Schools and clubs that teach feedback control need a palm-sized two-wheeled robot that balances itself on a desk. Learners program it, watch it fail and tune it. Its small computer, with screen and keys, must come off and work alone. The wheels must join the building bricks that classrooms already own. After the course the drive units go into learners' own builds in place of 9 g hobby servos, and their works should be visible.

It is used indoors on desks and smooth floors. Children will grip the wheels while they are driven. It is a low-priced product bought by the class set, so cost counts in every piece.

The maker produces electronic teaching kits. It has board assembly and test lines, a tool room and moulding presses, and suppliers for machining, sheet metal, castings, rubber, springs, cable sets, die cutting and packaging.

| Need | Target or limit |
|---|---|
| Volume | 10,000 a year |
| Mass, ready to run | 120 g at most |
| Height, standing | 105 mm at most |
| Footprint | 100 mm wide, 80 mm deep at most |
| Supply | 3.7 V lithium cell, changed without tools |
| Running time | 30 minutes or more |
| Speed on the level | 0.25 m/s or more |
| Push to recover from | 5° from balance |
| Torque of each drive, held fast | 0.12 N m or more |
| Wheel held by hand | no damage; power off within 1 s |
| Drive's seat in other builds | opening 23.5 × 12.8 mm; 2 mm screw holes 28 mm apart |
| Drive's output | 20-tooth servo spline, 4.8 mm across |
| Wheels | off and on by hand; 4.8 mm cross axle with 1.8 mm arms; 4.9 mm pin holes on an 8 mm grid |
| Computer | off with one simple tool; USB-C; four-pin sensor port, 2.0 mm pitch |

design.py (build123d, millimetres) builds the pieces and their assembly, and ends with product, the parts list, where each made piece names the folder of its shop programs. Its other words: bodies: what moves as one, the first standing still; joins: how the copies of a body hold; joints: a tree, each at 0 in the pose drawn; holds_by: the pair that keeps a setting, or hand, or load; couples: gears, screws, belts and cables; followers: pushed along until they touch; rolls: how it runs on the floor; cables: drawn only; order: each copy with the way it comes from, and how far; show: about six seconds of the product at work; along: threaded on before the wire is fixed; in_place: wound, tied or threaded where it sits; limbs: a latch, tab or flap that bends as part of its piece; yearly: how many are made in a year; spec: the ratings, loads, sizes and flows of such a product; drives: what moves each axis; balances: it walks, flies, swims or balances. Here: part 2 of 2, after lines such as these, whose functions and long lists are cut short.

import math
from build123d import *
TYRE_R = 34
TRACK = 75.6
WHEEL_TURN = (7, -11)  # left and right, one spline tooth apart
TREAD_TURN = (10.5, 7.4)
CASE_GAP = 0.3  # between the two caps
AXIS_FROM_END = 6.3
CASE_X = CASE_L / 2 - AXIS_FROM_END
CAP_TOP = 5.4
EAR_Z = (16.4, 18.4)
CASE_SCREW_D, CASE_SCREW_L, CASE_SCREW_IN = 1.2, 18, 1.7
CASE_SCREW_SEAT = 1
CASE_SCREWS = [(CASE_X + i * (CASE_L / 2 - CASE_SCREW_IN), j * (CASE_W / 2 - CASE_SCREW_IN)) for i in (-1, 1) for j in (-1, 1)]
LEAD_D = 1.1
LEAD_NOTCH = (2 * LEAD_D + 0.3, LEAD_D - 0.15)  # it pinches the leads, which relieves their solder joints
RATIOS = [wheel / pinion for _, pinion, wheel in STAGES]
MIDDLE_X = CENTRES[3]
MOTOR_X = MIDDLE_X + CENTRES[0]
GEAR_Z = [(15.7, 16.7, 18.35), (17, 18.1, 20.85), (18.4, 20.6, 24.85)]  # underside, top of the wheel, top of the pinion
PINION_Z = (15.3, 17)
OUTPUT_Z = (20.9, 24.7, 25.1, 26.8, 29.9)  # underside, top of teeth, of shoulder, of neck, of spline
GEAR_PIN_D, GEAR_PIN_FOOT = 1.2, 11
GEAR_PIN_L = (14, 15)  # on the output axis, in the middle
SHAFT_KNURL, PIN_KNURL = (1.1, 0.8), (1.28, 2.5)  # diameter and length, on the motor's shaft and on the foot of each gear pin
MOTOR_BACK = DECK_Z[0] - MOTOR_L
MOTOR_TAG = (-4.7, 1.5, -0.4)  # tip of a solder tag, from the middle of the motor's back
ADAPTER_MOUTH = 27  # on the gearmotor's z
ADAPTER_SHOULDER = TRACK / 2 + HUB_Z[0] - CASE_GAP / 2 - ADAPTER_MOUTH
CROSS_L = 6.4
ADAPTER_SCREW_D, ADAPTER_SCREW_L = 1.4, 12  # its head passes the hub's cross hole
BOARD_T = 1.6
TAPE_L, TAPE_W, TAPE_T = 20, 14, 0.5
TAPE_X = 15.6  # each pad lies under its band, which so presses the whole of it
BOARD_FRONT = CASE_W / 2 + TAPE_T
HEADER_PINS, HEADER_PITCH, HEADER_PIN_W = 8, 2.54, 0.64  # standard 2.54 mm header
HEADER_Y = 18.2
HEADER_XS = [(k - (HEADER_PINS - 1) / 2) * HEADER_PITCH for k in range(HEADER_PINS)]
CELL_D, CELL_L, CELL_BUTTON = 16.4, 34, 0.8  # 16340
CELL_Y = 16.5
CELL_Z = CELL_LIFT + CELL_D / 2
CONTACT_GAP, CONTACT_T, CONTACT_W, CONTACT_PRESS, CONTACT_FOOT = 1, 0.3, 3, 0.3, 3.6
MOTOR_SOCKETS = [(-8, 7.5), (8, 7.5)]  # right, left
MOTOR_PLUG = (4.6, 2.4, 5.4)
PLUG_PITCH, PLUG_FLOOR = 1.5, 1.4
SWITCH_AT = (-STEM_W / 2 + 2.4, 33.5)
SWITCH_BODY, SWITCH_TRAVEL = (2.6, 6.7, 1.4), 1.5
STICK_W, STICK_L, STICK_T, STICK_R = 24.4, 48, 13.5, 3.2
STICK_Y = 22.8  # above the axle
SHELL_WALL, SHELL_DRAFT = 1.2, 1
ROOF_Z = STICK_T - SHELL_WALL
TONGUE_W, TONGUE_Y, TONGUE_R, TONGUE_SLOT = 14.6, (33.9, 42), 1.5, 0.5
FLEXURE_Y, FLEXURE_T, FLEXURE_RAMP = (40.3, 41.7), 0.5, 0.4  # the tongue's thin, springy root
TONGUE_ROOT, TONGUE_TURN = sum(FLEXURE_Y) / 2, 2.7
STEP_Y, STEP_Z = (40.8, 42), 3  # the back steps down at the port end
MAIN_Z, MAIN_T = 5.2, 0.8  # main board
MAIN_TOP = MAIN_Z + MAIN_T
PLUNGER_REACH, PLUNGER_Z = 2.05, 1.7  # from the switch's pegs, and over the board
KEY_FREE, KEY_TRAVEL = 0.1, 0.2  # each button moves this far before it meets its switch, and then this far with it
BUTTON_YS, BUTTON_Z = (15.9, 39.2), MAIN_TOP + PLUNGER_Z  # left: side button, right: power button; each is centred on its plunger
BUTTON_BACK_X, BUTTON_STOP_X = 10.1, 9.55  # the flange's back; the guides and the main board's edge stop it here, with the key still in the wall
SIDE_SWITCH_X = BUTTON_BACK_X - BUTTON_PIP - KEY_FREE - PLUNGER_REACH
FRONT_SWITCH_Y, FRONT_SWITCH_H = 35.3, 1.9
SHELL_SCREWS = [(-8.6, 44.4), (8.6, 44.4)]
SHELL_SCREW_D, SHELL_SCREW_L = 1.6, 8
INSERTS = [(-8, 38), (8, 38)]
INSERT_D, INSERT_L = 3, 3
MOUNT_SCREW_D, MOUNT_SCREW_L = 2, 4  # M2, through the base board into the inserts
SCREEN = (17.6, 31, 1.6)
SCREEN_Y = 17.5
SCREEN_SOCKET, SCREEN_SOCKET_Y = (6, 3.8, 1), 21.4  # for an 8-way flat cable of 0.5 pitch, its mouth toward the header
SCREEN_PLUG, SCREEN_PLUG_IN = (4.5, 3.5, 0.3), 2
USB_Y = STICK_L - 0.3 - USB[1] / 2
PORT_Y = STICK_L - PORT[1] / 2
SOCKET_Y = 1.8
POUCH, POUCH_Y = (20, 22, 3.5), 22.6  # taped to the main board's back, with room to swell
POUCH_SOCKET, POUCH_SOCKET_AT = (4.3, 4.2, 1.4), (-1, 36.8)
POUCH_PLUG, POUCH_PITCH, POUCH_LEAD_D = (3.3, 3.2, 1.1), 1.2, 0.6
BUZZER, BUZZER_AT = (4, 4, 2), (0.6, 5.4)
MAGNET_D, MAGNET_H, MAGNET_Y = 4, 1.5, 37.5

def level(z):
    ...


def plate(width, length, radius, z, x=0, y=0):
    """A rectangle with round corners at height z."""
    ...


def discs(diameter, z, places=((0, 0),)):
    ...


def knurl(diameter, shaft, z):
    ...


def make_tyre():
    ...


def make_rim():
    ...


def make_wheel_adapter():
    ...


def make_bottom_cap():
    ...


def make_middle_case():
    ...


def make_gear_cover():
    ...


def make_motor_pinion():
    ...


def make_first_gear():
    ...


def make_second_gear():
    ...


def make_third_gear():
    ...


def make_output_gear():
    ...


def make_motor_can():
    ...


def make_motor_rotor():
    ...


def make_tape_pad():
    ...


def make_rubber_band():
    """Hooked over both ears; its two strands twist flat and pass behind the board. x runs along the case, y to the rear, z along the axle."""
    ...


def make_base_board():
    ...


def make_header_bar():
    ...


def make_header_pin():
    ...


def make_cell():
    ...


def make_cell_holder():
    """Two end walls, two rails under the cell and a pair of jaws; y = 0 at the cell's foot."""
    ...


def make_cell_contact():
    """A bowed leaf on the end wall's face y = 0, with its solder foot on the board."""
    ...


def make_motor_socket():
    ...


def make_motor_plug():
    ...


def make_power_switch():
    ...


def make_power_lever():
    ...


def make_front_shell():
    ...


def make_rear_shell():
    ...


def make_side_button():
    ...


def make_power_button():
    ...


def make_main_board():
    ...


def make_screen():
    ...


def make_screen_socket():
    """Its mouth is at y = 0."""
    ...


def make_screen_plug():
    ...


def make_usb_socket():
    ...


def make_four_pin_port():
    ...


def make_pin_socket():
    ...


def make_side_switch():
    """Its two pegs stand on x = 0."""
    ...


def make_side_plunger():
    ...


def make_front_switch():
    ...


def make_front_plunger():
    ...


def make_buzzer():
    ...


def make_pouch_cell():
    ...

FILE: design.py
def make_pouch_socket():
    """The plug drops in from above, and its leads leave by the notch on +x."""
    floor = POUCH_SOCKET[2] - POUCH_PLUG[2]
    with BuildPart() as socket:
        extrude(plate(*POUCH_SOCKET[:2], 0, 0), amount=POUCH_SOCKET[2])
        extrude(plate(POUCH_PLUG[0] - 0.04, POUCH_PLUG[1] - 0.04, 0, floor), amount=POUCH_PLUG[2], mode=Mode.SUBTRACT)
        extrude(plate(2, POUCH_PITCH + POUCH_LEAD_D + 0.2, 0, floor, POUCH_SOCKET[0] / 2), amount=POUCH_PLUG[2], mode=Mode.SUBTRACT)
        extrude(plate(2, 0.7, 0, floor, -POUCH_SOCKET[0] / 2), amount=POUCH_PLUG[2], mode=Mode.SUBTRACT)  # keyway
    return socket.part


def make_pouch_plug():
    floor = POUCH_SOCKET[2] - POUCH_PLUG[2]
    with BuildPart() as plug:
        extrude(plate(*POUCH_PLUG[:2], 0, floor), amount=POUCH_PLUG[2])
        chamfer(plug.faces().sort_by(Axis.Z)[0].edges(), 0.2)
        extrude(plate(1, 0.6, 0, floor + 0.2, -POUCH_PLUG[0] / 2), amount=POUCH_PLUG[2] - 0.2)  # key
    return plug.part


# ---------------------------------------------------------------- standard parts

def make_magnet():
    with BuildPart() as magnet:
        extrude(discs(MAGNET_D, 0), amount=MAGNET_H)
        chamfer(magnet.edges(), 0.15)
    return magnet.part


def make_insert():
    with BuildPart() as insert:
        extrude(discs(INSERT_D, 0), amount=-INSERT_L)
        Hole(MOUNT_SCREW_D / 2)
    return insert.part


def dowel(length):
    with BuildPart() as pin:
        extrude(discs(GEAR_PIN_D, 0), amount=length)
        chamfer(pin.edges().filter_by(GeomType.CIRCLE), GEAR_PIN_D / 10)
        extrude(knurl(PIN_KNURL[0], GEAR_PIN_D, 0.5), amount=PIN_KNURL[1])
    return pin.part


def make_output_pin():
    return dowel(GEAR_PIN_L[0])


def make_middle_pin():
    return dowel(GEAR_PIN_L[1])


def tapping_screw(d, length):
    head_r, head_h = 0.95 * d, 0.83 * d
    with BuildPart() as screw:
        with BuildSketch(Plane.XZ):
            Polygon((0, -length), (0.1 * d, -length), (d / 2, 0.8 * d - length), (d / 2, 0), (head_r, 0), (head_r, 0.58 * head_h), (0.66 * head_r, head_h), (0, head_h), align=None)
        revolve(axis=Axis.Z)
        with BuildSketch(level(head_h)):
            for turn in (0, 90):
                Rectangle(1.05 * d, 0.25 * d, rotation=turn)
        extrude(amount=-0.55 * head_h, mode=Mode.SUBTRACT)
    return screw.part


def make_case_screw():
    return tapping_screw(CASE_SCREW_D, CASE_SCREW_L)


def make_adapter_screw():
    return tapping_screw(ADAPTER_SCREW_D, ADAPTER_SCREW_L)


def make_shell_screw():
    return tapping_screw(SHELL_SCREW_D, SHELL_SCREW_L)


def make_mount_screw():
    with BuildPart() as screw:
        extrude(discs(3.8, 0), amount=2)
        extrude(discs(MOUNT_SCREW_D, 0), amount=-MOUNT_SCREW_L)
        chamfer([screw.edges().sort_by(Axis.Z)[k] for k in (0, -1)], 0.2)
        with BuildSketch(level(2)):
            RegularPolygon(0.75, 6, major_radius=False)
        extrude(amount=-1.1, mode=Mode.SUBTRACT)
    return screw.part


# ---------------------------------------------------------------- places

SIDES = (-1, 1)  # copy 1 is on the left, copy 2 on the right
GEARMOTORS = [Location(Plane(origin=(side * CASE_GAP / 2, 0, TYRE_R), x_dir=(0, 0, 1), z_dir=(side, 0, 0))) for side in SIDES]
WHEELS = [place * Location((0, 0, (TRACK - CASE_GAP) / 2)) for place in GEARMOTORS]
SPOKE_TURNS = [Location((0, 0, 0), turn) for turn in WHEEL_TURN]
BOARD = Location(Plane(origin=(0, BOARD_FRONT, TYRE_R), x_dir=(-1, 0, 0), z_dir=(0, 1, 0)))
REAR = BOARD * Location((0, 0, BOARD_T))
STICK = Location(Plane(origin=(0, BOARD_FRONT, TYRE_R + STICK_Y), x_dir=(1, 0, 0), z_dir=(0, -1, 0)))
FLIP = Location((0, 0, 0), (180, 0, 0))
EAR_X = (CASE_GAP + EAR_Z[0] + EAR_Z[1]) / 2
BUTTONS = [STICK * Location(Plane(origin=(side * BUTTON_BACK_X, y, BUTTON_Z), x_dir=(0, side, 0), z_dir=(side, 0, 0))) for side, y in zip(SIDES, BUTTON_YS)]
SIDE_SWITCHES = [STICK * Location((side * SIDE_SWITCH_X, y, MAIN_TOP), 90 - 90 * side) for side, y in zip(SIDES, BUTTON_YS)]
FRONT_SWITCH = STICK * Location((0, FRONT_SWITCH_Y, MAIN_TOP))
SCREEN_MOUTH = STICK * Location((0, SCREEN_SOCKET_Y - SCREEN_SOCKET[1] / 2, MAIN_TOP))
POUCH_PLUGGED = STICK * Location((*POUCH_SOCKET_AT, MAIN_Z)) * FLIP

if __name__ == "__main__":
    cap, middle, cover = make_bottom_cap(), make_middle_case(), make_gear_cover()
    can, rotor, pinion = make_motor_can(), make_motor_rotor(), make_motor_pinion()
    first, second, third, output = make_first_gear(), make_second_gear(), make_third_gear(), make_output_gear()
    output_pin, middle_pin, case_screw = make_output_pin(), make_middle_pin(), make_case_screw()
    adapter, adapter_screw, rim, tyre = make_wheel_adapter(), make_adapter_screw(), make_rim(), make_tyre()
    tape, band, header_pin, contact = make_tape_pad(), make_rubber_band(), make_header_pin(), make_cell_contact()
    motor_socket, motor_plug, side_switch, side_plunger = make_motor_socket(), make_motor_plug(), make_side_switch(), make_side_plunger()
    insert, shell_screw, mount_screw = make_insert(), make_shell_screw(), make_mount_screw()
    assembly = Compound(children=[
        BOARD * make_base_board(),  # Base board-1
        BOARD * Location((0, HEADER_Y, 0)) * make_header_bar(),  # Header bar-1
        *[BOARD * Location((x, HEADER_Y, 0)) * header_pin for x in HEADER_XS],  # Header pin
        REAR * Location((0, CELL_Y, 0)) * make_cell_holder(),  # Cell holder-1
        REAR * Location((0, CELL_Y - CONTACT_GAP, 0)) * contact,  # Cell contact-1
        REAR * Location((0, CELL_Y + CELL_L + CONTACT_GAP, 0), 180) * contact,  # Cell contact-2
        REAR * Location((0, CELL_Y, CELL_Z), (-90, 0, 0)) * make_cell(),  # Cell-1
        REAR * Location(SWITCH_AT) * make_power_switch(),  # Power switch-1
        REAR * Location((SWITCH_AT[0], SWITCH_AT[1] + SWITCH_TRAVEL / 2)) * make_power_lever(),  # Power lever-1
        *[REAR * Location(at) * motor_socket for at in reversed(MOTOR_SOCKETS)],  # Motor socket
        *[REAR * Location((*at, PLUG_FLOOR)) * motor_plug for at in reversed(MOTOR_SOCKETS)],  # Motor plug
        *[BOARD * Location((-side * TAPE_X, CASE_X, -TAPE_T)) * tape for side in SIDES],  # Tape pad
        *[Location(Plane(origin=(side * EAR_X, 0, TYRE_R + CASE_X), x_dir=(0, 0, 1), z_dir=(-1, 0, 0))) * band for side in SIDES],  # Rubber band
        *[place * cap for place in GEARMOTORS],  # Bottom cap
        *[place * middle for place in GEARMOTORS],  # Middle case
        *[place * cover for place in GEARMOTORS],  # Gear cover
        *[place * Location((*at, CASE_SCREW_SEAT)) * FLIP * case_screw for place in GEARMOTORS for at in CASE_SCREWS],  # Case screw
        *[place * Location((MOTOR_X, 0, MOTOR_BACK)) * can for place in GEARMOTORS],  # Motor can
        *[place * Location((MOTOR_X, 0, MOTOR_BACK)) * rotor for place in GEARMOTORS],  # Motor rotor
        *[place * Location((MOTOR_X, 0, PINION_Z[0])) * pinion for place in GEARMOTORS],  # Motor pinion
        *[place * Location((0, 0, GEAR_PIN_FOOT)) * output_pin for place in GEARMOTORS],  # Output pin
        *[place * Location((MIDDLE_X, 0, GEAR_PIN_FOOT)) * middle_pin for place in GEARMOTORS],  # Middle pin
        *[place * Location((MIDDLE_X, 0, GEAR_Z[0][0])) * first for place in GEARMOTORS],  # First gear
        *[place * Location((0, 0, GEAR_Z[1][0])) * second for place in GEARMOTORS],  # Second gear
        *[place * Location((MIDDLE_X, 0, GEAR_Z[2][0])) * third for place in GEARMOTORS],  # Third gear
        *[place * Location((0, 0, OUTPUT_Z[0])) * output for place in GEARMOTORS],  # Output gear
        *[place * Location((0, 0, ADAPTER_MOUTH)) * turn * adapter for place, turn in zip(GEARMOTORS, SPOKE_TURNS)],  # Wheel adapter
        *[place * Location((0, 0, ADAPTER_MOUTH + ADAPTER_SHOULDER + CROSS_L)) * adapter_screw for place in GEARMOTORS],  # Adapter screw
        *[place * turn * rim for place, turn in zip(WHEELS, SPOKE_TURNS)],  # Rim
        *[place * Location((0, 0, 0), turn) * tyre for place, turn in zip(WHEELS, TREAD_TURN)],  # Tyre
        STICK * make_front_shell(),  # Front shell-1
        STICK * make_rear_shell(),  # Rear shell-1
        BUTTONS[0] * make_side_button(),  # Side button-1
        BUTTONS[1] * make_power_button(),  # Power button-1
        STICK * Location((0, SCREEN_Y, ROOF_Z)) * make_screen(),  # Screen-1
        STICK * Location((0, 0, MAIN_Z)) * make_main_board(),  # Main board-1
        STICK * Location((0, USB_Y, MAIN_TOP)) * make_usb_socket(),  # USB socket-1
        STICK * Location((0, PORT_Y, MAIN_Z)) * make_four_pin_port(),  # Four-pin port-1
        STICK * Location((0, SOCKET_Y, MAIN_Z)) * make_pin_socket(),  # Pin socket-1
        *[place * side_switch for place in SIDE_SWITCHES],  # Side switch
        *[place * side_plunger for place in SIDE_SWITCHES],  # Side plunger
        FRONT_SWITCH * make_front_switch(),  # Front switch-1
        FRONT_SWITCH * make_front_plunger(),  # Front plunger-1
        STICK * Location((*BUZZER_AT, MAIN_TOP)) * make_buzzer(),  # Buzzer-1
        SCREEN_MOUTH * make_screen_socket(),  # Screen socket-1
        SCREEN_MOUTH * make_screen_plug(),  # Screen plug-1
        STICK * Location((0, POUCH_Y, MAIN_Z - POUCH[2])) * make_pouch_cell(),  # Pouch cell-1
        POUCH_PLUGGED * make_pouch_socket(),  # Pouch socket-1
        POUCH_PLUGGED * make_pouch_plug(),  # Pouch plug-1
        STICK * Location((0, MAGNET_Y, SHELL_WALL)) * make_magnet(),  # Magnet-1
        *[STICK * Location(at) * FLIP * insert for at in INSERTS],  # Insert
        *[STICK * Location((*at, STEP_Z)) * FLIP * shell_screw for at in SHELL_SCREWS],  # Shell screw
        *[REAR * Location((-x, STICK_Y + y)) * mount_screw for x, y in INSERTS],  # Mount screw
    ])


# ---------------------------------------------------------------- product

def at(place, x, y, z):
    return [round(v, 3) for v in (place * Location((x, y, z))).position]


def made(name, material, finish):
    return {name: {"folder": name.lower().replace(" ", "_"), "material": material, "finish": finish}}


def bought(name, what, material, finish, grams, **more):
    return {name: {"bought": what, "material": material, "finish": finish, "grams": grams, **more}}


# The leads' way outside each case, as (x from the middle, y, z above the axle): below it, up its front and back over its top
LEAD_WAYS = {
    (-1, "red"): [(8, -3.4, -10.1), (11.4, -7.3, -8), (12.1, -8.5, -2), (11.7, -8.5, 10), (11.3, -6.9, 17.7), (11.5, -1, 20.4), (12.6, 7, 19.5)],
    (-1, "black"): [(8.7, -2.2, -10), (12.5, -6.7, -7.8), (13.2, -7.9, -2), (12.8, -7.9, 10), (12.4, -6.3, 17.3), (12.5, -1, 19.6), (12.6, 7, 18.3)],
    (1, "red"): [(9.6, -2, -9.6), (14, -7, -7), (16.7, -9.3, 1), (16.6, -9.3, 10), (14.4, -6.5, 17.7), (13.2, -1, 20.6), (12.6, 7, 19.5)],
    (1, "black"): [(9.2, -3.4, -9.8), (13, -7.8, -7), (15.4, -9.2, 1), (15.3, -9.2, 10), (13.2, -6.5, 17.3), (12.4, -1, 19.5), (12.6, 7, 18.3)],
}


def through(points, first, last):
    """Each point with the way that the cable runs there."""
    ways = [first, *[list((Vector(c) - Vector(b)).normalized() + (Vector(b) - Vector(a)).normalized()) for a, b, c in zip(points, points[1:], points[2:])], last]
    return [["body", list(point), list(way)] for point, way in zip(points, ways)]


def motor_lead(side, colour):
    outside = [(side * x, y, TYRE_R + z) for x, y, z in LEAD_WAYS[side, colour]]
    lane = side if colour == "red" else -side
    notch_x = side * (CASE_GAP / 2 + CAP_TOP - LEAD_NOTCH[1] / 2)
    tag = (side * (CASE_GAP / 2 + MOTOR_BACK + MOTOR_TAG[2]), lane * MOTOR_TAG[1], TYRE_R + MOTOR_X + MOTOR_TAG[0])
    notch = (notch_x, lane * (LEAD_D / 2 + 0.05), TYRE_R - AXIS_FROM_END + 0.5)
    socket_x, socket_z = MOTOR_SOCKETS[1]
    inner = lane < 0  # both gearmotors have one harness, with red in way 1 of its keyed plug
    plug = (side * (socket_x + (-0.5 if inner else 0.5) * PLUG_PITCH), BOARD_FRONT + BOARD_T + PLUG_FLOOR + MOTOR_PLUG[2] - 1, TYRE_R + socket_z)
    arch = [(15, 17.8), (20.6, 12)] if colour == "red" else [(14.4, 16.6), (19.4, 11.8)]
    behind = [(side * x, y, TYRE_R + z) for x, (y, z) in zip((11.6, 9.4) if inner else (12, 10.6), arch)]
    way = through([tag, notch, *outside, *behind, plug], [0, 0, -1], [0, -1, 0])
    way[1][2] = [0, 0, -1]
    return {"d": LEAD_D, "finish": f"{colour} plastic", "through": way}


def pouch_lead(lane, colour):
    """From the protection board at the cell's end, along that end and over to the plug."""
    end = POUCH_Y + (POUCH[1] + POUCH_LEAD_D) / 2
    z = MAIN_Z - POUCH[2] / 2 + lane * POUCH_PITCH / 2
    plug = at(POUCH_PLUGGED, POUCH_PLUG[0] / 2, -lane * POUCH_PITCH / 2, POUCH_SOCKET[2] - POUCH_PLUG[2] / 2)
    return {"d": POUCH_LEAD_D, "finish": f"{colour} plastic", "through": [["body", point, [-1, 0, 0]] for point in (at(STICK, 8, end, z), at(STICK, 6.5, end, z), plug)]}


def screen_cable():
    """Folded under the screen and looped back to its plug: 40 long, so that it is plugged in with the main board held beside the shell."""
    end, back = SCREEN_Y + SCREEN[1] / 2, ROOF_Z - SCREEN[2]
    turn, low, mouth = 8, back - 2.2, SCREEN_SOCKET_Y - SCREEN_SOCKET[1] / 2
    way = [((end, back + 0.8), UP), ((end + 0.7, back + 0.1), BACK), ((end, back - 0.6), DOWN), ((turn, back - 0.6), DOWN), ((turn - 0.8, back - 1.4), BACK), ((turn, low), UP),
           ((mouth - 6.5, low), UP), ((mouth + SCREEN_PLUG_IN - SCREEN_PLUG[1], MAIN_TOP + SCREEN_SOCKET[2] / 2), UP)]
    return {"d": 0.2, "finish": "#c88a2a plastic", "through": [["body", at(STICK, 0, *point), heading] for point, heading in way]}


def gearmotor_steps(k):
    out, back = [SIDES[k - 1], 0, 0], [-SIDES[k - 1], 0, 0]
    return {"group": f"gearmotor {k}", "steps": [
        {"put": [f"Middle case-{k}"]},
        {"group": f"motor {k}", "steps": [{"put": [f"Motor can-{k}", f"Motor rotor-{k}"]}, {"put": [f"Motor pinion-{k}"], "from": out, "travel": 4}]},
        {"put": [f"@motor {k}"], "from": back, "travel": 15},
        {"put": [f"Output pin-{k}", f"Middle pin-{k}"], "from": out, "travel": 8},
        *[{"put": [f"{name}-{k}"], "from": out, "travel": 14} for name in ("First gear", "Second gear", "Third gear", "Output gear")],
        {"put": [f"Gear cover-{k}"], "from": out, "travel": 17},
        {"put": [f"Bottom cap-{k}"], "from": back, "travel": 8},
        {"put": [f"Case screw-{4 * k - n}" for n in range(4)], "from": back, "travel": 21},
        {"put": [f"Wheel adapter-{k}"], "from": out, "travel": 6},
        {"put": [f"Adapter screw-{k}"], "from": out, "travel": 14},
    ]}


def wheel_steps(k):
    out = [SIDES[k - 1], 0, 0]
    return [{"group": f"wheel {k}", "steps": [{"put": [f"Rim-{k}"]}, {"put": [f"Tyre-{k}"], "from": out, "travel": 16}]}, {"put": [f"@wheel {k}"], "from": out, "travel": 12}]


NAMED = ((1, "left"), (2, "right"))
# Each shaft from the wheel back to the motor: its name, its gear, its place on the case's x
SHAFTS = [("wheel", "Output gear", 0), ("third gear", "Third gear", MIDDLE_X), ("second gear", "Second gear", 0), ("first gear", "First gear", MIDDLE_X), ("rotor", "Motor pinion", MOTOR_X)]
FRONT, BACK, UP, DOWN = [0, -1, 0], [0, 1, 0], [0, 0, 1], [0, 0, -1]
BLUE, ORANGE = "#0040ff clear plastic", "#ff5a14 plastic"
MOTOR = "brushed DC motor M10, 10 x 8 x 12, knurled 1 mm shaft, 4.8 V, 14600 rpm, stall 1.22 mN m at 0.5 A"
HEADER = "pin header 1x8, 2.54 mm pitch, angled, long pins, 3 A"
HOLDER = "cell holder 1 x 16340, surface mount, spring contacts, 3 A"
SLIDE = "slide switch SPDT PCM12, 6.7 x 2.6, 1.5 mm travel, 0.3 A"
SIDE_TACT = "tactile switch SKRTLAE010, side push, 4.5 x 3.4 x 3.3, 1.6 N, spring return"
FRONT_TACT = "tactile switch KMR2, 4.2 x 2.8 x 1.9, 1.2 N, spring return"
TONGUE_REACH, TONGUE_TIP = (TONGUE_W - TONGUE_SLOT) / 2 + 0.01, TONGUE_Y[0] + TONGUE_SLOT - 0.01
KEYS = ((1, "side"), (2, "power"))
HEADER_COPIES = [f"Header pin-{k + 1}" for k in range(HEADER_PINS)]
ON_MAIN_FRONT = ["USB socket-1", "Side switch-1", "Side switch-2", "Front switch-1", "Buzzer-1", "Screen socket-1"]
ON_MAIN_BACK = ["Four-pin port-1", "Pin socket-1", "Pouch socket-1"]

product = {
    "name": "BalaC Plus two-wheeled self-balancing robot",
    "yearly": 10000,
    "pieces": {
        **made("Base board", "FR4", "#141414 plastic"),
        **made("Main board", "FR4", "#141414 plastic"),
        **made("Tape pad", "foam", "#303030 plastic"),
        **made("Bottom cap", "ABS", BLUE),
        **made("Middle case", "ABS", BLUE),
        **made("Gear cover", "ABS", BLUE),
        **made("Motor pinion", "brass C360", "brass"),
        **made("First gear", "PA6", "white plastic"),
        **made("Second gear", "acetal (POM)", "white plastic"),
        **made("Third gear", "acetal (POM)", "white plastic"),
        **made("Output gear", "PA6-GF30", "white plastic"),
        **made("Wheel adapter", "PA6", "#9a9a9a plastic"),
        **made("Rim", "ABS", "#b4b4b4 plastic"),
        **made("Tyre", "rubber NR", "black rubber"),
        **made("Front shell", "PC", ORANGE),
        **made("Rear shell", "PC", ORANGE),
        **made("Side button", "PC", ORANGE),
        **made("Power button", "PC", ORANGE),
        **bought("Motor can", MOTOR, "steel", "nickel", 2.8),
        **bought("Motor rotor", MOTOR, "steel", "steel", 1.2),
        **bought("Rubber band", "flat rubber band 4 x 0.8, 40 long laid flat, stretched by half", "rubber", "black rubber", 0.4),
        **bought("Header bar", HEADER, "PA6", "black plastic", 0.15),
        **bought("Header pin", HEADER, "brass", "nickel", 0.05),
        **bought("Cell holder", HOLDER, "PA6", "#404040 plastic", 1.9),
        **bought("Cell contact", HOLDER, "spring steel", "nickel", 0.12, flexible=True),
        **bought("Cell", "lithium-ion cell 16340, 3.7 V, 700 mAh, with protection circuit and PTC thermistor inside", "steel", "#19a5f0 plastic", 18),
        **bought("Power switch", SLIDE, "steel", "nickel", 0.08),
        **bought("Power lever", SLIDE, "PA6", "black plastic", 0.01),
        **bought("Motor socket", "connector socket JST ZH B2B-ZR-SM4, 2 ways, 1.5 mm pitch, 1 A", "PA6", "#e8e4d8 plastic", 0.12),
        **bought("Motor plug", "connector plug JST ZHR-2, keyed, crimped to the leads, 1 A", "PA6", "white plastic", 0.07),
        **bought("Screen", "LCD display module 1.14 inch, 135 x 240, 3.3 V, with flat cable", "glass", "#101012 plastic", 1.7),
        **bought("Screen plug", "connector plug: the stiffened end of the screen's flat cable, 8 ways, 0.5 mm pitch", "PA6", "#c88a2a plastic", 0.01),
        **bought("Screen socket", "connector socket FH34SRJ-8S for flat cable, 8 ways, 0.5 mm pitch, 0.5 A", "PA6", "#e8e4d8 plastic", 0.04),
        **bought("USB socket", "USB-C receptacle USB4105-060, 16 pins, four soldered stakes, 5 V 3 A", "stainless steel", "nickel", 0.7),
        **bought("Four-pin port", "Grove connector socket HY2.0, 4 pins, angled, surface mount", "PA6", "white plastic", 0.35),
        **bought("Pin socket", "pin header, female 1x8, 2.54 mm pitch, angled, surface mount, 3 A", "PA6", "black plastic", 0.7),
        **bought("Side switch", SIDE_TACT, "PA6", "nickel", 0.08),
        **bought("Side plunger", SIDE_TACT, "PA6", "black plastic", 0.01),
        **bought("Front switch", FRONT_TACT, "PA6", "nickel", 0.04),
        **bought("Front plunger", FRONT_TACT, "PA6", "black plastic", 0.01),
        **bought("Buzzer", "magnetic buzzer 4 x 4 x 2, surface mount, 3.3 V, 17 ohm, 4 kHz", "PA6", "black plastic", 0.1),
        **bought("Pouch cell", "lithium polymer pouch cell 352022, 3.7 V, 120 mAh, with protection board, PTC thermistor and two leads", "aluminium", "aluminium", 2.9),
        **bought("Pouch socket", "connector socket JST ACH BM02B-ACHSS, 2 ways, 1.2 mm pitch, 2 A", "PA6", "#e8e4d8 plastic", 0.03),

        **bought("Pouch plug", "connector plug JST ACHR-02V-S, keyed, crimped to the leads, 2 A", "PA6", "white plastic", 0.02),
        "Magnet": {"bought": f"MAGNET {MAGNET_D}x{MAGNET_H}"},
        "Insert": {"bought": f"INSERT M{MOUNT_SCREW_D}x{INSERT_L}"},
        **bought("Output pin", f"gear pin {GEAR_PIN_D} x {GEAR_PIN_L[0]}, knurled at its foot, hardened to 52 HRC and ground", "stainless steel 420", "steel", 0.12),
        **bought("Middle pin", f"gear pin {GEAR_PIN_D} x {GEAR_PIN_L[1]}, knurled at its foot, hardened to 52 HRC and ground", "stainless steel 420", "steel", 0.13),
        "Case screw": {"bought": f"TAPPING {CASE_SCREW_D}x{CASE_SCREW_L}"},
        "Adapter screw": {"bought": f"TAPPING {ADAPTER_SCREW_D}x{ADAPTER_SCREW_L}"},
        "Shell screw": {"bought": f"TAPPING {SHELL_SCREW_D}x{SHELL_SCREW_L}"},
        "Mount screw": {"bought": f"ISO4762 M{MOUNT_SCREW_D}x{MOUNT_SCREW_L}"},
    },
    "bodies": {
        "body": ["Base board-1"],
        **{f"{side} wheel": [f"{name}-{k}" for name in ("Output gear", "Wheel adapter", "Adapter screw", "Rim", "Tyre")] for k, side in NAMED},
        **{f"{side} {shaft}": [f"{gear}-{k}"] for k, side in NAMED for shaft, gear, _ in SHAFTS[1:4]},
        **{f"{side} rotor": [f"Motor rotor-{k}", f"Motor pinion-{k}"] for k, side in NAMED},
        "power lever": ["Power lever-1"],
        **{f"{key} button": [f"{key.title()} button-1"] for _, key in KEYS},
        **{f"{key} plunger": [f"Side plunger-{k}"] for k, key in KEYS},
        "front plunger": ["Front plunger-1"],
    },
    # Press: the tyres are stretched on, the plugs hold by friction and the inserts are set with heat
    # Tie: the bands are closed loops, stretched over the ears; glue: double-sided tape
    # Solder: the cell holder is held by its contacts' feet
    "joins": [
        *[[f"{a}-{k}", f"{b}-{k}", how] for k, _ in NAMED for a, b, how in (
            ("Motor pinion", "Motor rotor", "press"), ("Output pin", "Middle case", "press"), ("Middle pin", "Middle case", "press"),
            ("Rim", "Wheel adapter", "press"), ("Tyre", "Rim", "press"), ("Tape pad", "Middle case", "glue"), ("Tape pad", "Gear cover", "glue"),
            ("Rubber band", "Gear cover", "tie"), ("Motor plug", "Motor socket", "press"))],
        *[[f"{name}-{k}", "Base board-1", how] for k, _ in NAMED for name, how in (("Tape pad", "glue"), ("Rubber band", "tie"), ("Motor socket", "solder"), ("Cell contact", "solder"))],
        *[[copy, "Base board-1", "solder"] for copy in (*HEADER_COPIES, "Power switch-1", "Cell holder-1")],
        *[[copy, "Main board-1", "solder"] for copy in ON_MAIN_FRONT + ON_MAIN_BACK],
        *[[f"Insert-{k}", "Rear shell-1", "press"] for k in (1, 2)],
        ["Cell-1", "Cell holder-1", "snap"],
        ["Rear shell-1", "Front shell-1", "snap"],
        ["Screen-1", "Front shell-1", "glue"],
        ["Pouch cell-1", "Main board-1", "glue"],
        *[[f"{name} plug-1", f"{name} socket-1", "press"] for name in ("Screen", "Pouch")],
        ["Magnet-1", "Rear shell-1", "glue"],
    ],
    "joints": [
        *[{"name": f"{side} {shaft}", "type": "hinge", "on": "body", "moves": f"{side} {shaft}", "at": at(GEARMOTORS[k - 1], x, 0, GEAR_Z[2][0]), "axis": [1, 0, 0]} for k, side in NAMED for shaft, _, x in SHAFTS],
        {"name": "power switch", "type": "slide", "on": "body", "moves": "power lever", "at": at(REAR, *SWITCH_AT, SWITCH_BODY[2] / 2), "axis": UP, "range": [-SWITCH_TRAVEL, 0], "holds_by": ["Power lever-1", "Power switch-1"]},
        # A finger pushes each button; the spring in its switch pushes it back, and it then lies loose by its free travel
        *[{"name": f"{key} button", "type": "slide", "on": "body", "moves": f"{key} button", "at": at(BUTTONS[k - 1], 0, 0, 1.5), "axis": [-SIDES[k - 1], 0, 0], "range": [0, KEY_FREE + KEY_TRAVEL], "holds_by": "hand"} for k, key in KEYS],
        *[{"name": f"{key} plunger", "type": "slide", "on": "body", "moves": f"{key} plunger", "at": at(SIDE_SWITCHES[k - 1], 1, 0, PLUNGER_Z), "axis": [-SIDES[k - 1], 0, 0], "range": [0, KEY_TRAVEL]} for k, key in KEYS],
        {"name": "front plunger", "type": "slide", "on": "body", "moves": "front plunger", "at": at(FRONT_SWITCH, 0, 0, 1), "axis": BACK, "range": [0, KEY_TRAVEL]},
    ],
    # The front button bends by 0.3 mm at its post: 4.5 N on its middle, 13 MPa in its root and 18 at the slot's round ends
    "limbs": [{"name": "front button", "of": "Front shell-1", "box": [[-TONGUE_REACH, TONGUE_TIP, MAIN_TOP + 1], [TONGUE_REACH, TONGUE_ROOT, STICK_T + 1]],
               "at": at(STICK, 0, TONGUE_ROOT, STICK_T - FLEXURE_T / 2), "axis": [1, 0, 0], "range": [0, TONGUE_TURN]}],
    "followers": [
        *[{"joint": f"{key} plunger", "between": [f"Side plunger-{k}", f"{key.title()} button-1"], "toward": -1} for k, key in KEYS],
        {"joint": "front plunger", "between": ["Front plunger-1", "front button"], "toward": -1},
    ],
    "couples": [{"follows": f"{side} {fast[0]}", "drive": f"{side} {slow[0]}", "ratio": -ratio, "between": [f"{fast[1]}-{k}", f"{slow[1]}-{k}"]}
                for k, side in NAMED for slow, fast, ratio in zip(SHAFTS, SHAFTS[1:], reversed(RATIOS))],
    # 14600 rpm over 176 is 83 rpm at the wheel, 0.30 m/s; 1.22 mN m x 176 x 0.66 efficiency is 0.14 N m at stall; the tyres slip at 0.02 N m
    # With a wheel held fast the greased teeth see 24 MPa in PA6, 43 in acetal and 67 in the glass-filled wheel, two thirds of their strength at most
    "drives": [{"joint": f"{side} wheel", "by": [f"Motor can-{k}", f"Motor rotor-{k}"], "rated": 0.04, "peak": 0.14, "speed": 498, "brake": False} for k, side in NAMED],
    "balances": True,
    "rolls": {"along": FRONT, "wheels": [[f"{side} wheel", f"Tyre-{k}"] for k, side in NAMED]},
    # Rails
    #   CELL   16340 cell, 3.7 V, 1.5 A with both motors stalled and 0.3 A for the controller: through a 1.5 A resettable fuse, which a diode trips if the cell is reversed
    #   VSYS   3.7 V behind the MOSFET that the slide switch turns on: to the step-up converter and the base's regulator; the switch is the stop, and cuts both drives
    #   VM     4.8 V, 1.2 A from the MT3608 step-up converter: to the two DRV8837C bridges, 1 A each, and to VIN
    #   VBUS   5 V, 0.5 A from the USB-C socket: to VIN
    #   VIN    4.5 V from VM or VBUS, each through a diode, and between the boards through a 0.5 A resettable fuse and the header's 5 V pin:
    #          it feeds the controller, the pouch cell's charger, 0.1 A, and with the slide switch off the 16340's charger, 0.26 A
    #   VBAT   pouch cell, 3.7 V: feeds the controller while VIN is dead, and its clock; it reaches neither the 16340 nor the motors
    #   +3V3   base: 20 mA from an MCP1700 for the STM32F030; controller: 500 mA from an AP2112K, which the power button switches through an STM6601
    #   +5V    0.2 A from an MCP1640 step-up converter, switched likewise: to the four-pin port and the header
    # Loads and inputs
    #   left and right motor, 0.5 A at stall: bridges U2 and U3, sockets J2 and J3, a red and a black lead each; no brakes, no encoders
    #   a shunt under each bridge: the STM32 cuts a stall off after half a second; a divider on each cell: the low-battery stop
    #   inertial sensor MPU6886: on the main board, I2C to the ESP32, which commands the STM32 by I2C through the header
    #   pouch cell: two leads and a keyed plug; three buttons: inputs of the ESP32; buzzer: a MOSFET and a diode
    "cables": [
        *[motor_lead(side, colour) for side, colour in LEAD_WAYS],
        pouch_lead(-1, "red"),
        pouch_lead(1, "black"),
        screen_cable(),
    ],
    # Each gearmotor's ends lie flush with the edges of the board's arm, which puts the axles in line
    "order": [
        {"put": ["Base board-1"]},
        {"put": ["Header bar-1", *HEADER_COPIES], "from": FRONT, "travel": 6},
        {"put": ["Cell holder-1", "Cell contact-1", "Cell contact-2"], "from": BACK, "travel": 6},
        {"put": ["Power switch-1", "Power lever-1"], "from": BACK, "travel": 6},
        {"put": ["Motor socket-1", "Motor socket-2"], "from": BACK, "travel": 16},
        {"put": ["Tape pad-1", "Tape pad-2"], "from": FRONT, "travel": 6},
        gearmotor_steps(1),
        gearmotor_steps(2),
        *[{"put": [f"@gearmotor {k}"], "from": FRONT, "travel": 16} for k, _ in NAMED],
        *[{"put": [f"Rubber band-{k}"], "in_place": "wound"} for k, _ in NAMED],
        {"put": ["Motor plug-1", "Motor plug-2"], "from": BACK, "travel": 14},
        {"group": "controller", "steps": [
            {"put": ["Front shell-1"]},
            {"put": ["Screen-1"], "from": BACK, "travel": 9},
            {"put": ["Side button-1", "Power button-1"], "from": BACK, "travel": 9},
            {"group": "main board", "steps": [
                {"put": ["Main board-1"]},
                {"put": [*ON_MAIN_FRONT, "Side plunger-1", "Side plunger-2", "Front plunger-1"], "from": FRONT, "travel": 5},
                {"put": ON_MAIN_BACK, "from": BACK, "travel": 5},
                {"put": ["Pouch cell-1"], "from": BACK, "travel": 6},
                {"put": ["Pouch plug-1"], "from": BACK, "travel": 6},
                {"put": ["Screen plug-1"], "from": DOWN, "travel": 3}]},
            {"put": ["@main board"], "from": BACK, "travel": 8},
            {"group": "back", "steps": [
                {"put": ["Rear shell-1"]},
                {"put": ["Insert-1", "Insert-2"], "from": BACK, "travel": 5},
                {"put": ["Magnet-1"], "from": FRONT, "travel": 9}]},
            {"put": ["@back"], "from": BACK, "travel": 10},
            {"put": ["Shell screw-1", "Shell screw-2"], "from": BACK, "travel": 12}]},
        {"put": ["@controller"], "from": UP, "travel": 45},
        {"put": ["Mount screw-1", "Mount screw-2"], "from": BACK, "travel": 18},
        {"put": ["Cell-1"], "from": BACK, "travel": 16},
        *wheel_steps(1),
        *wheel_steps(2),
    ],
    "show": [
        {"move": {"front button": TONGUE_TURN}, "seconds": 0.2},
        {"move": {"front button": 0}, "seconds": 0.2},
        {"move": {"roll": 160}, "seconds": 1.6},
        {"move": {"roll": -60}, "seconds": 2},
        {"move": {"roll": 15}, "seconds": 0.9},
        {"move": {"roll": -5}, "seconds": 0.5},
        {"move": {"roll": 0}, "seconds": 0.4},
    ],
    "spec": {"grams": 120, "volts": 3.7, "size": [None, None, 105]},
}
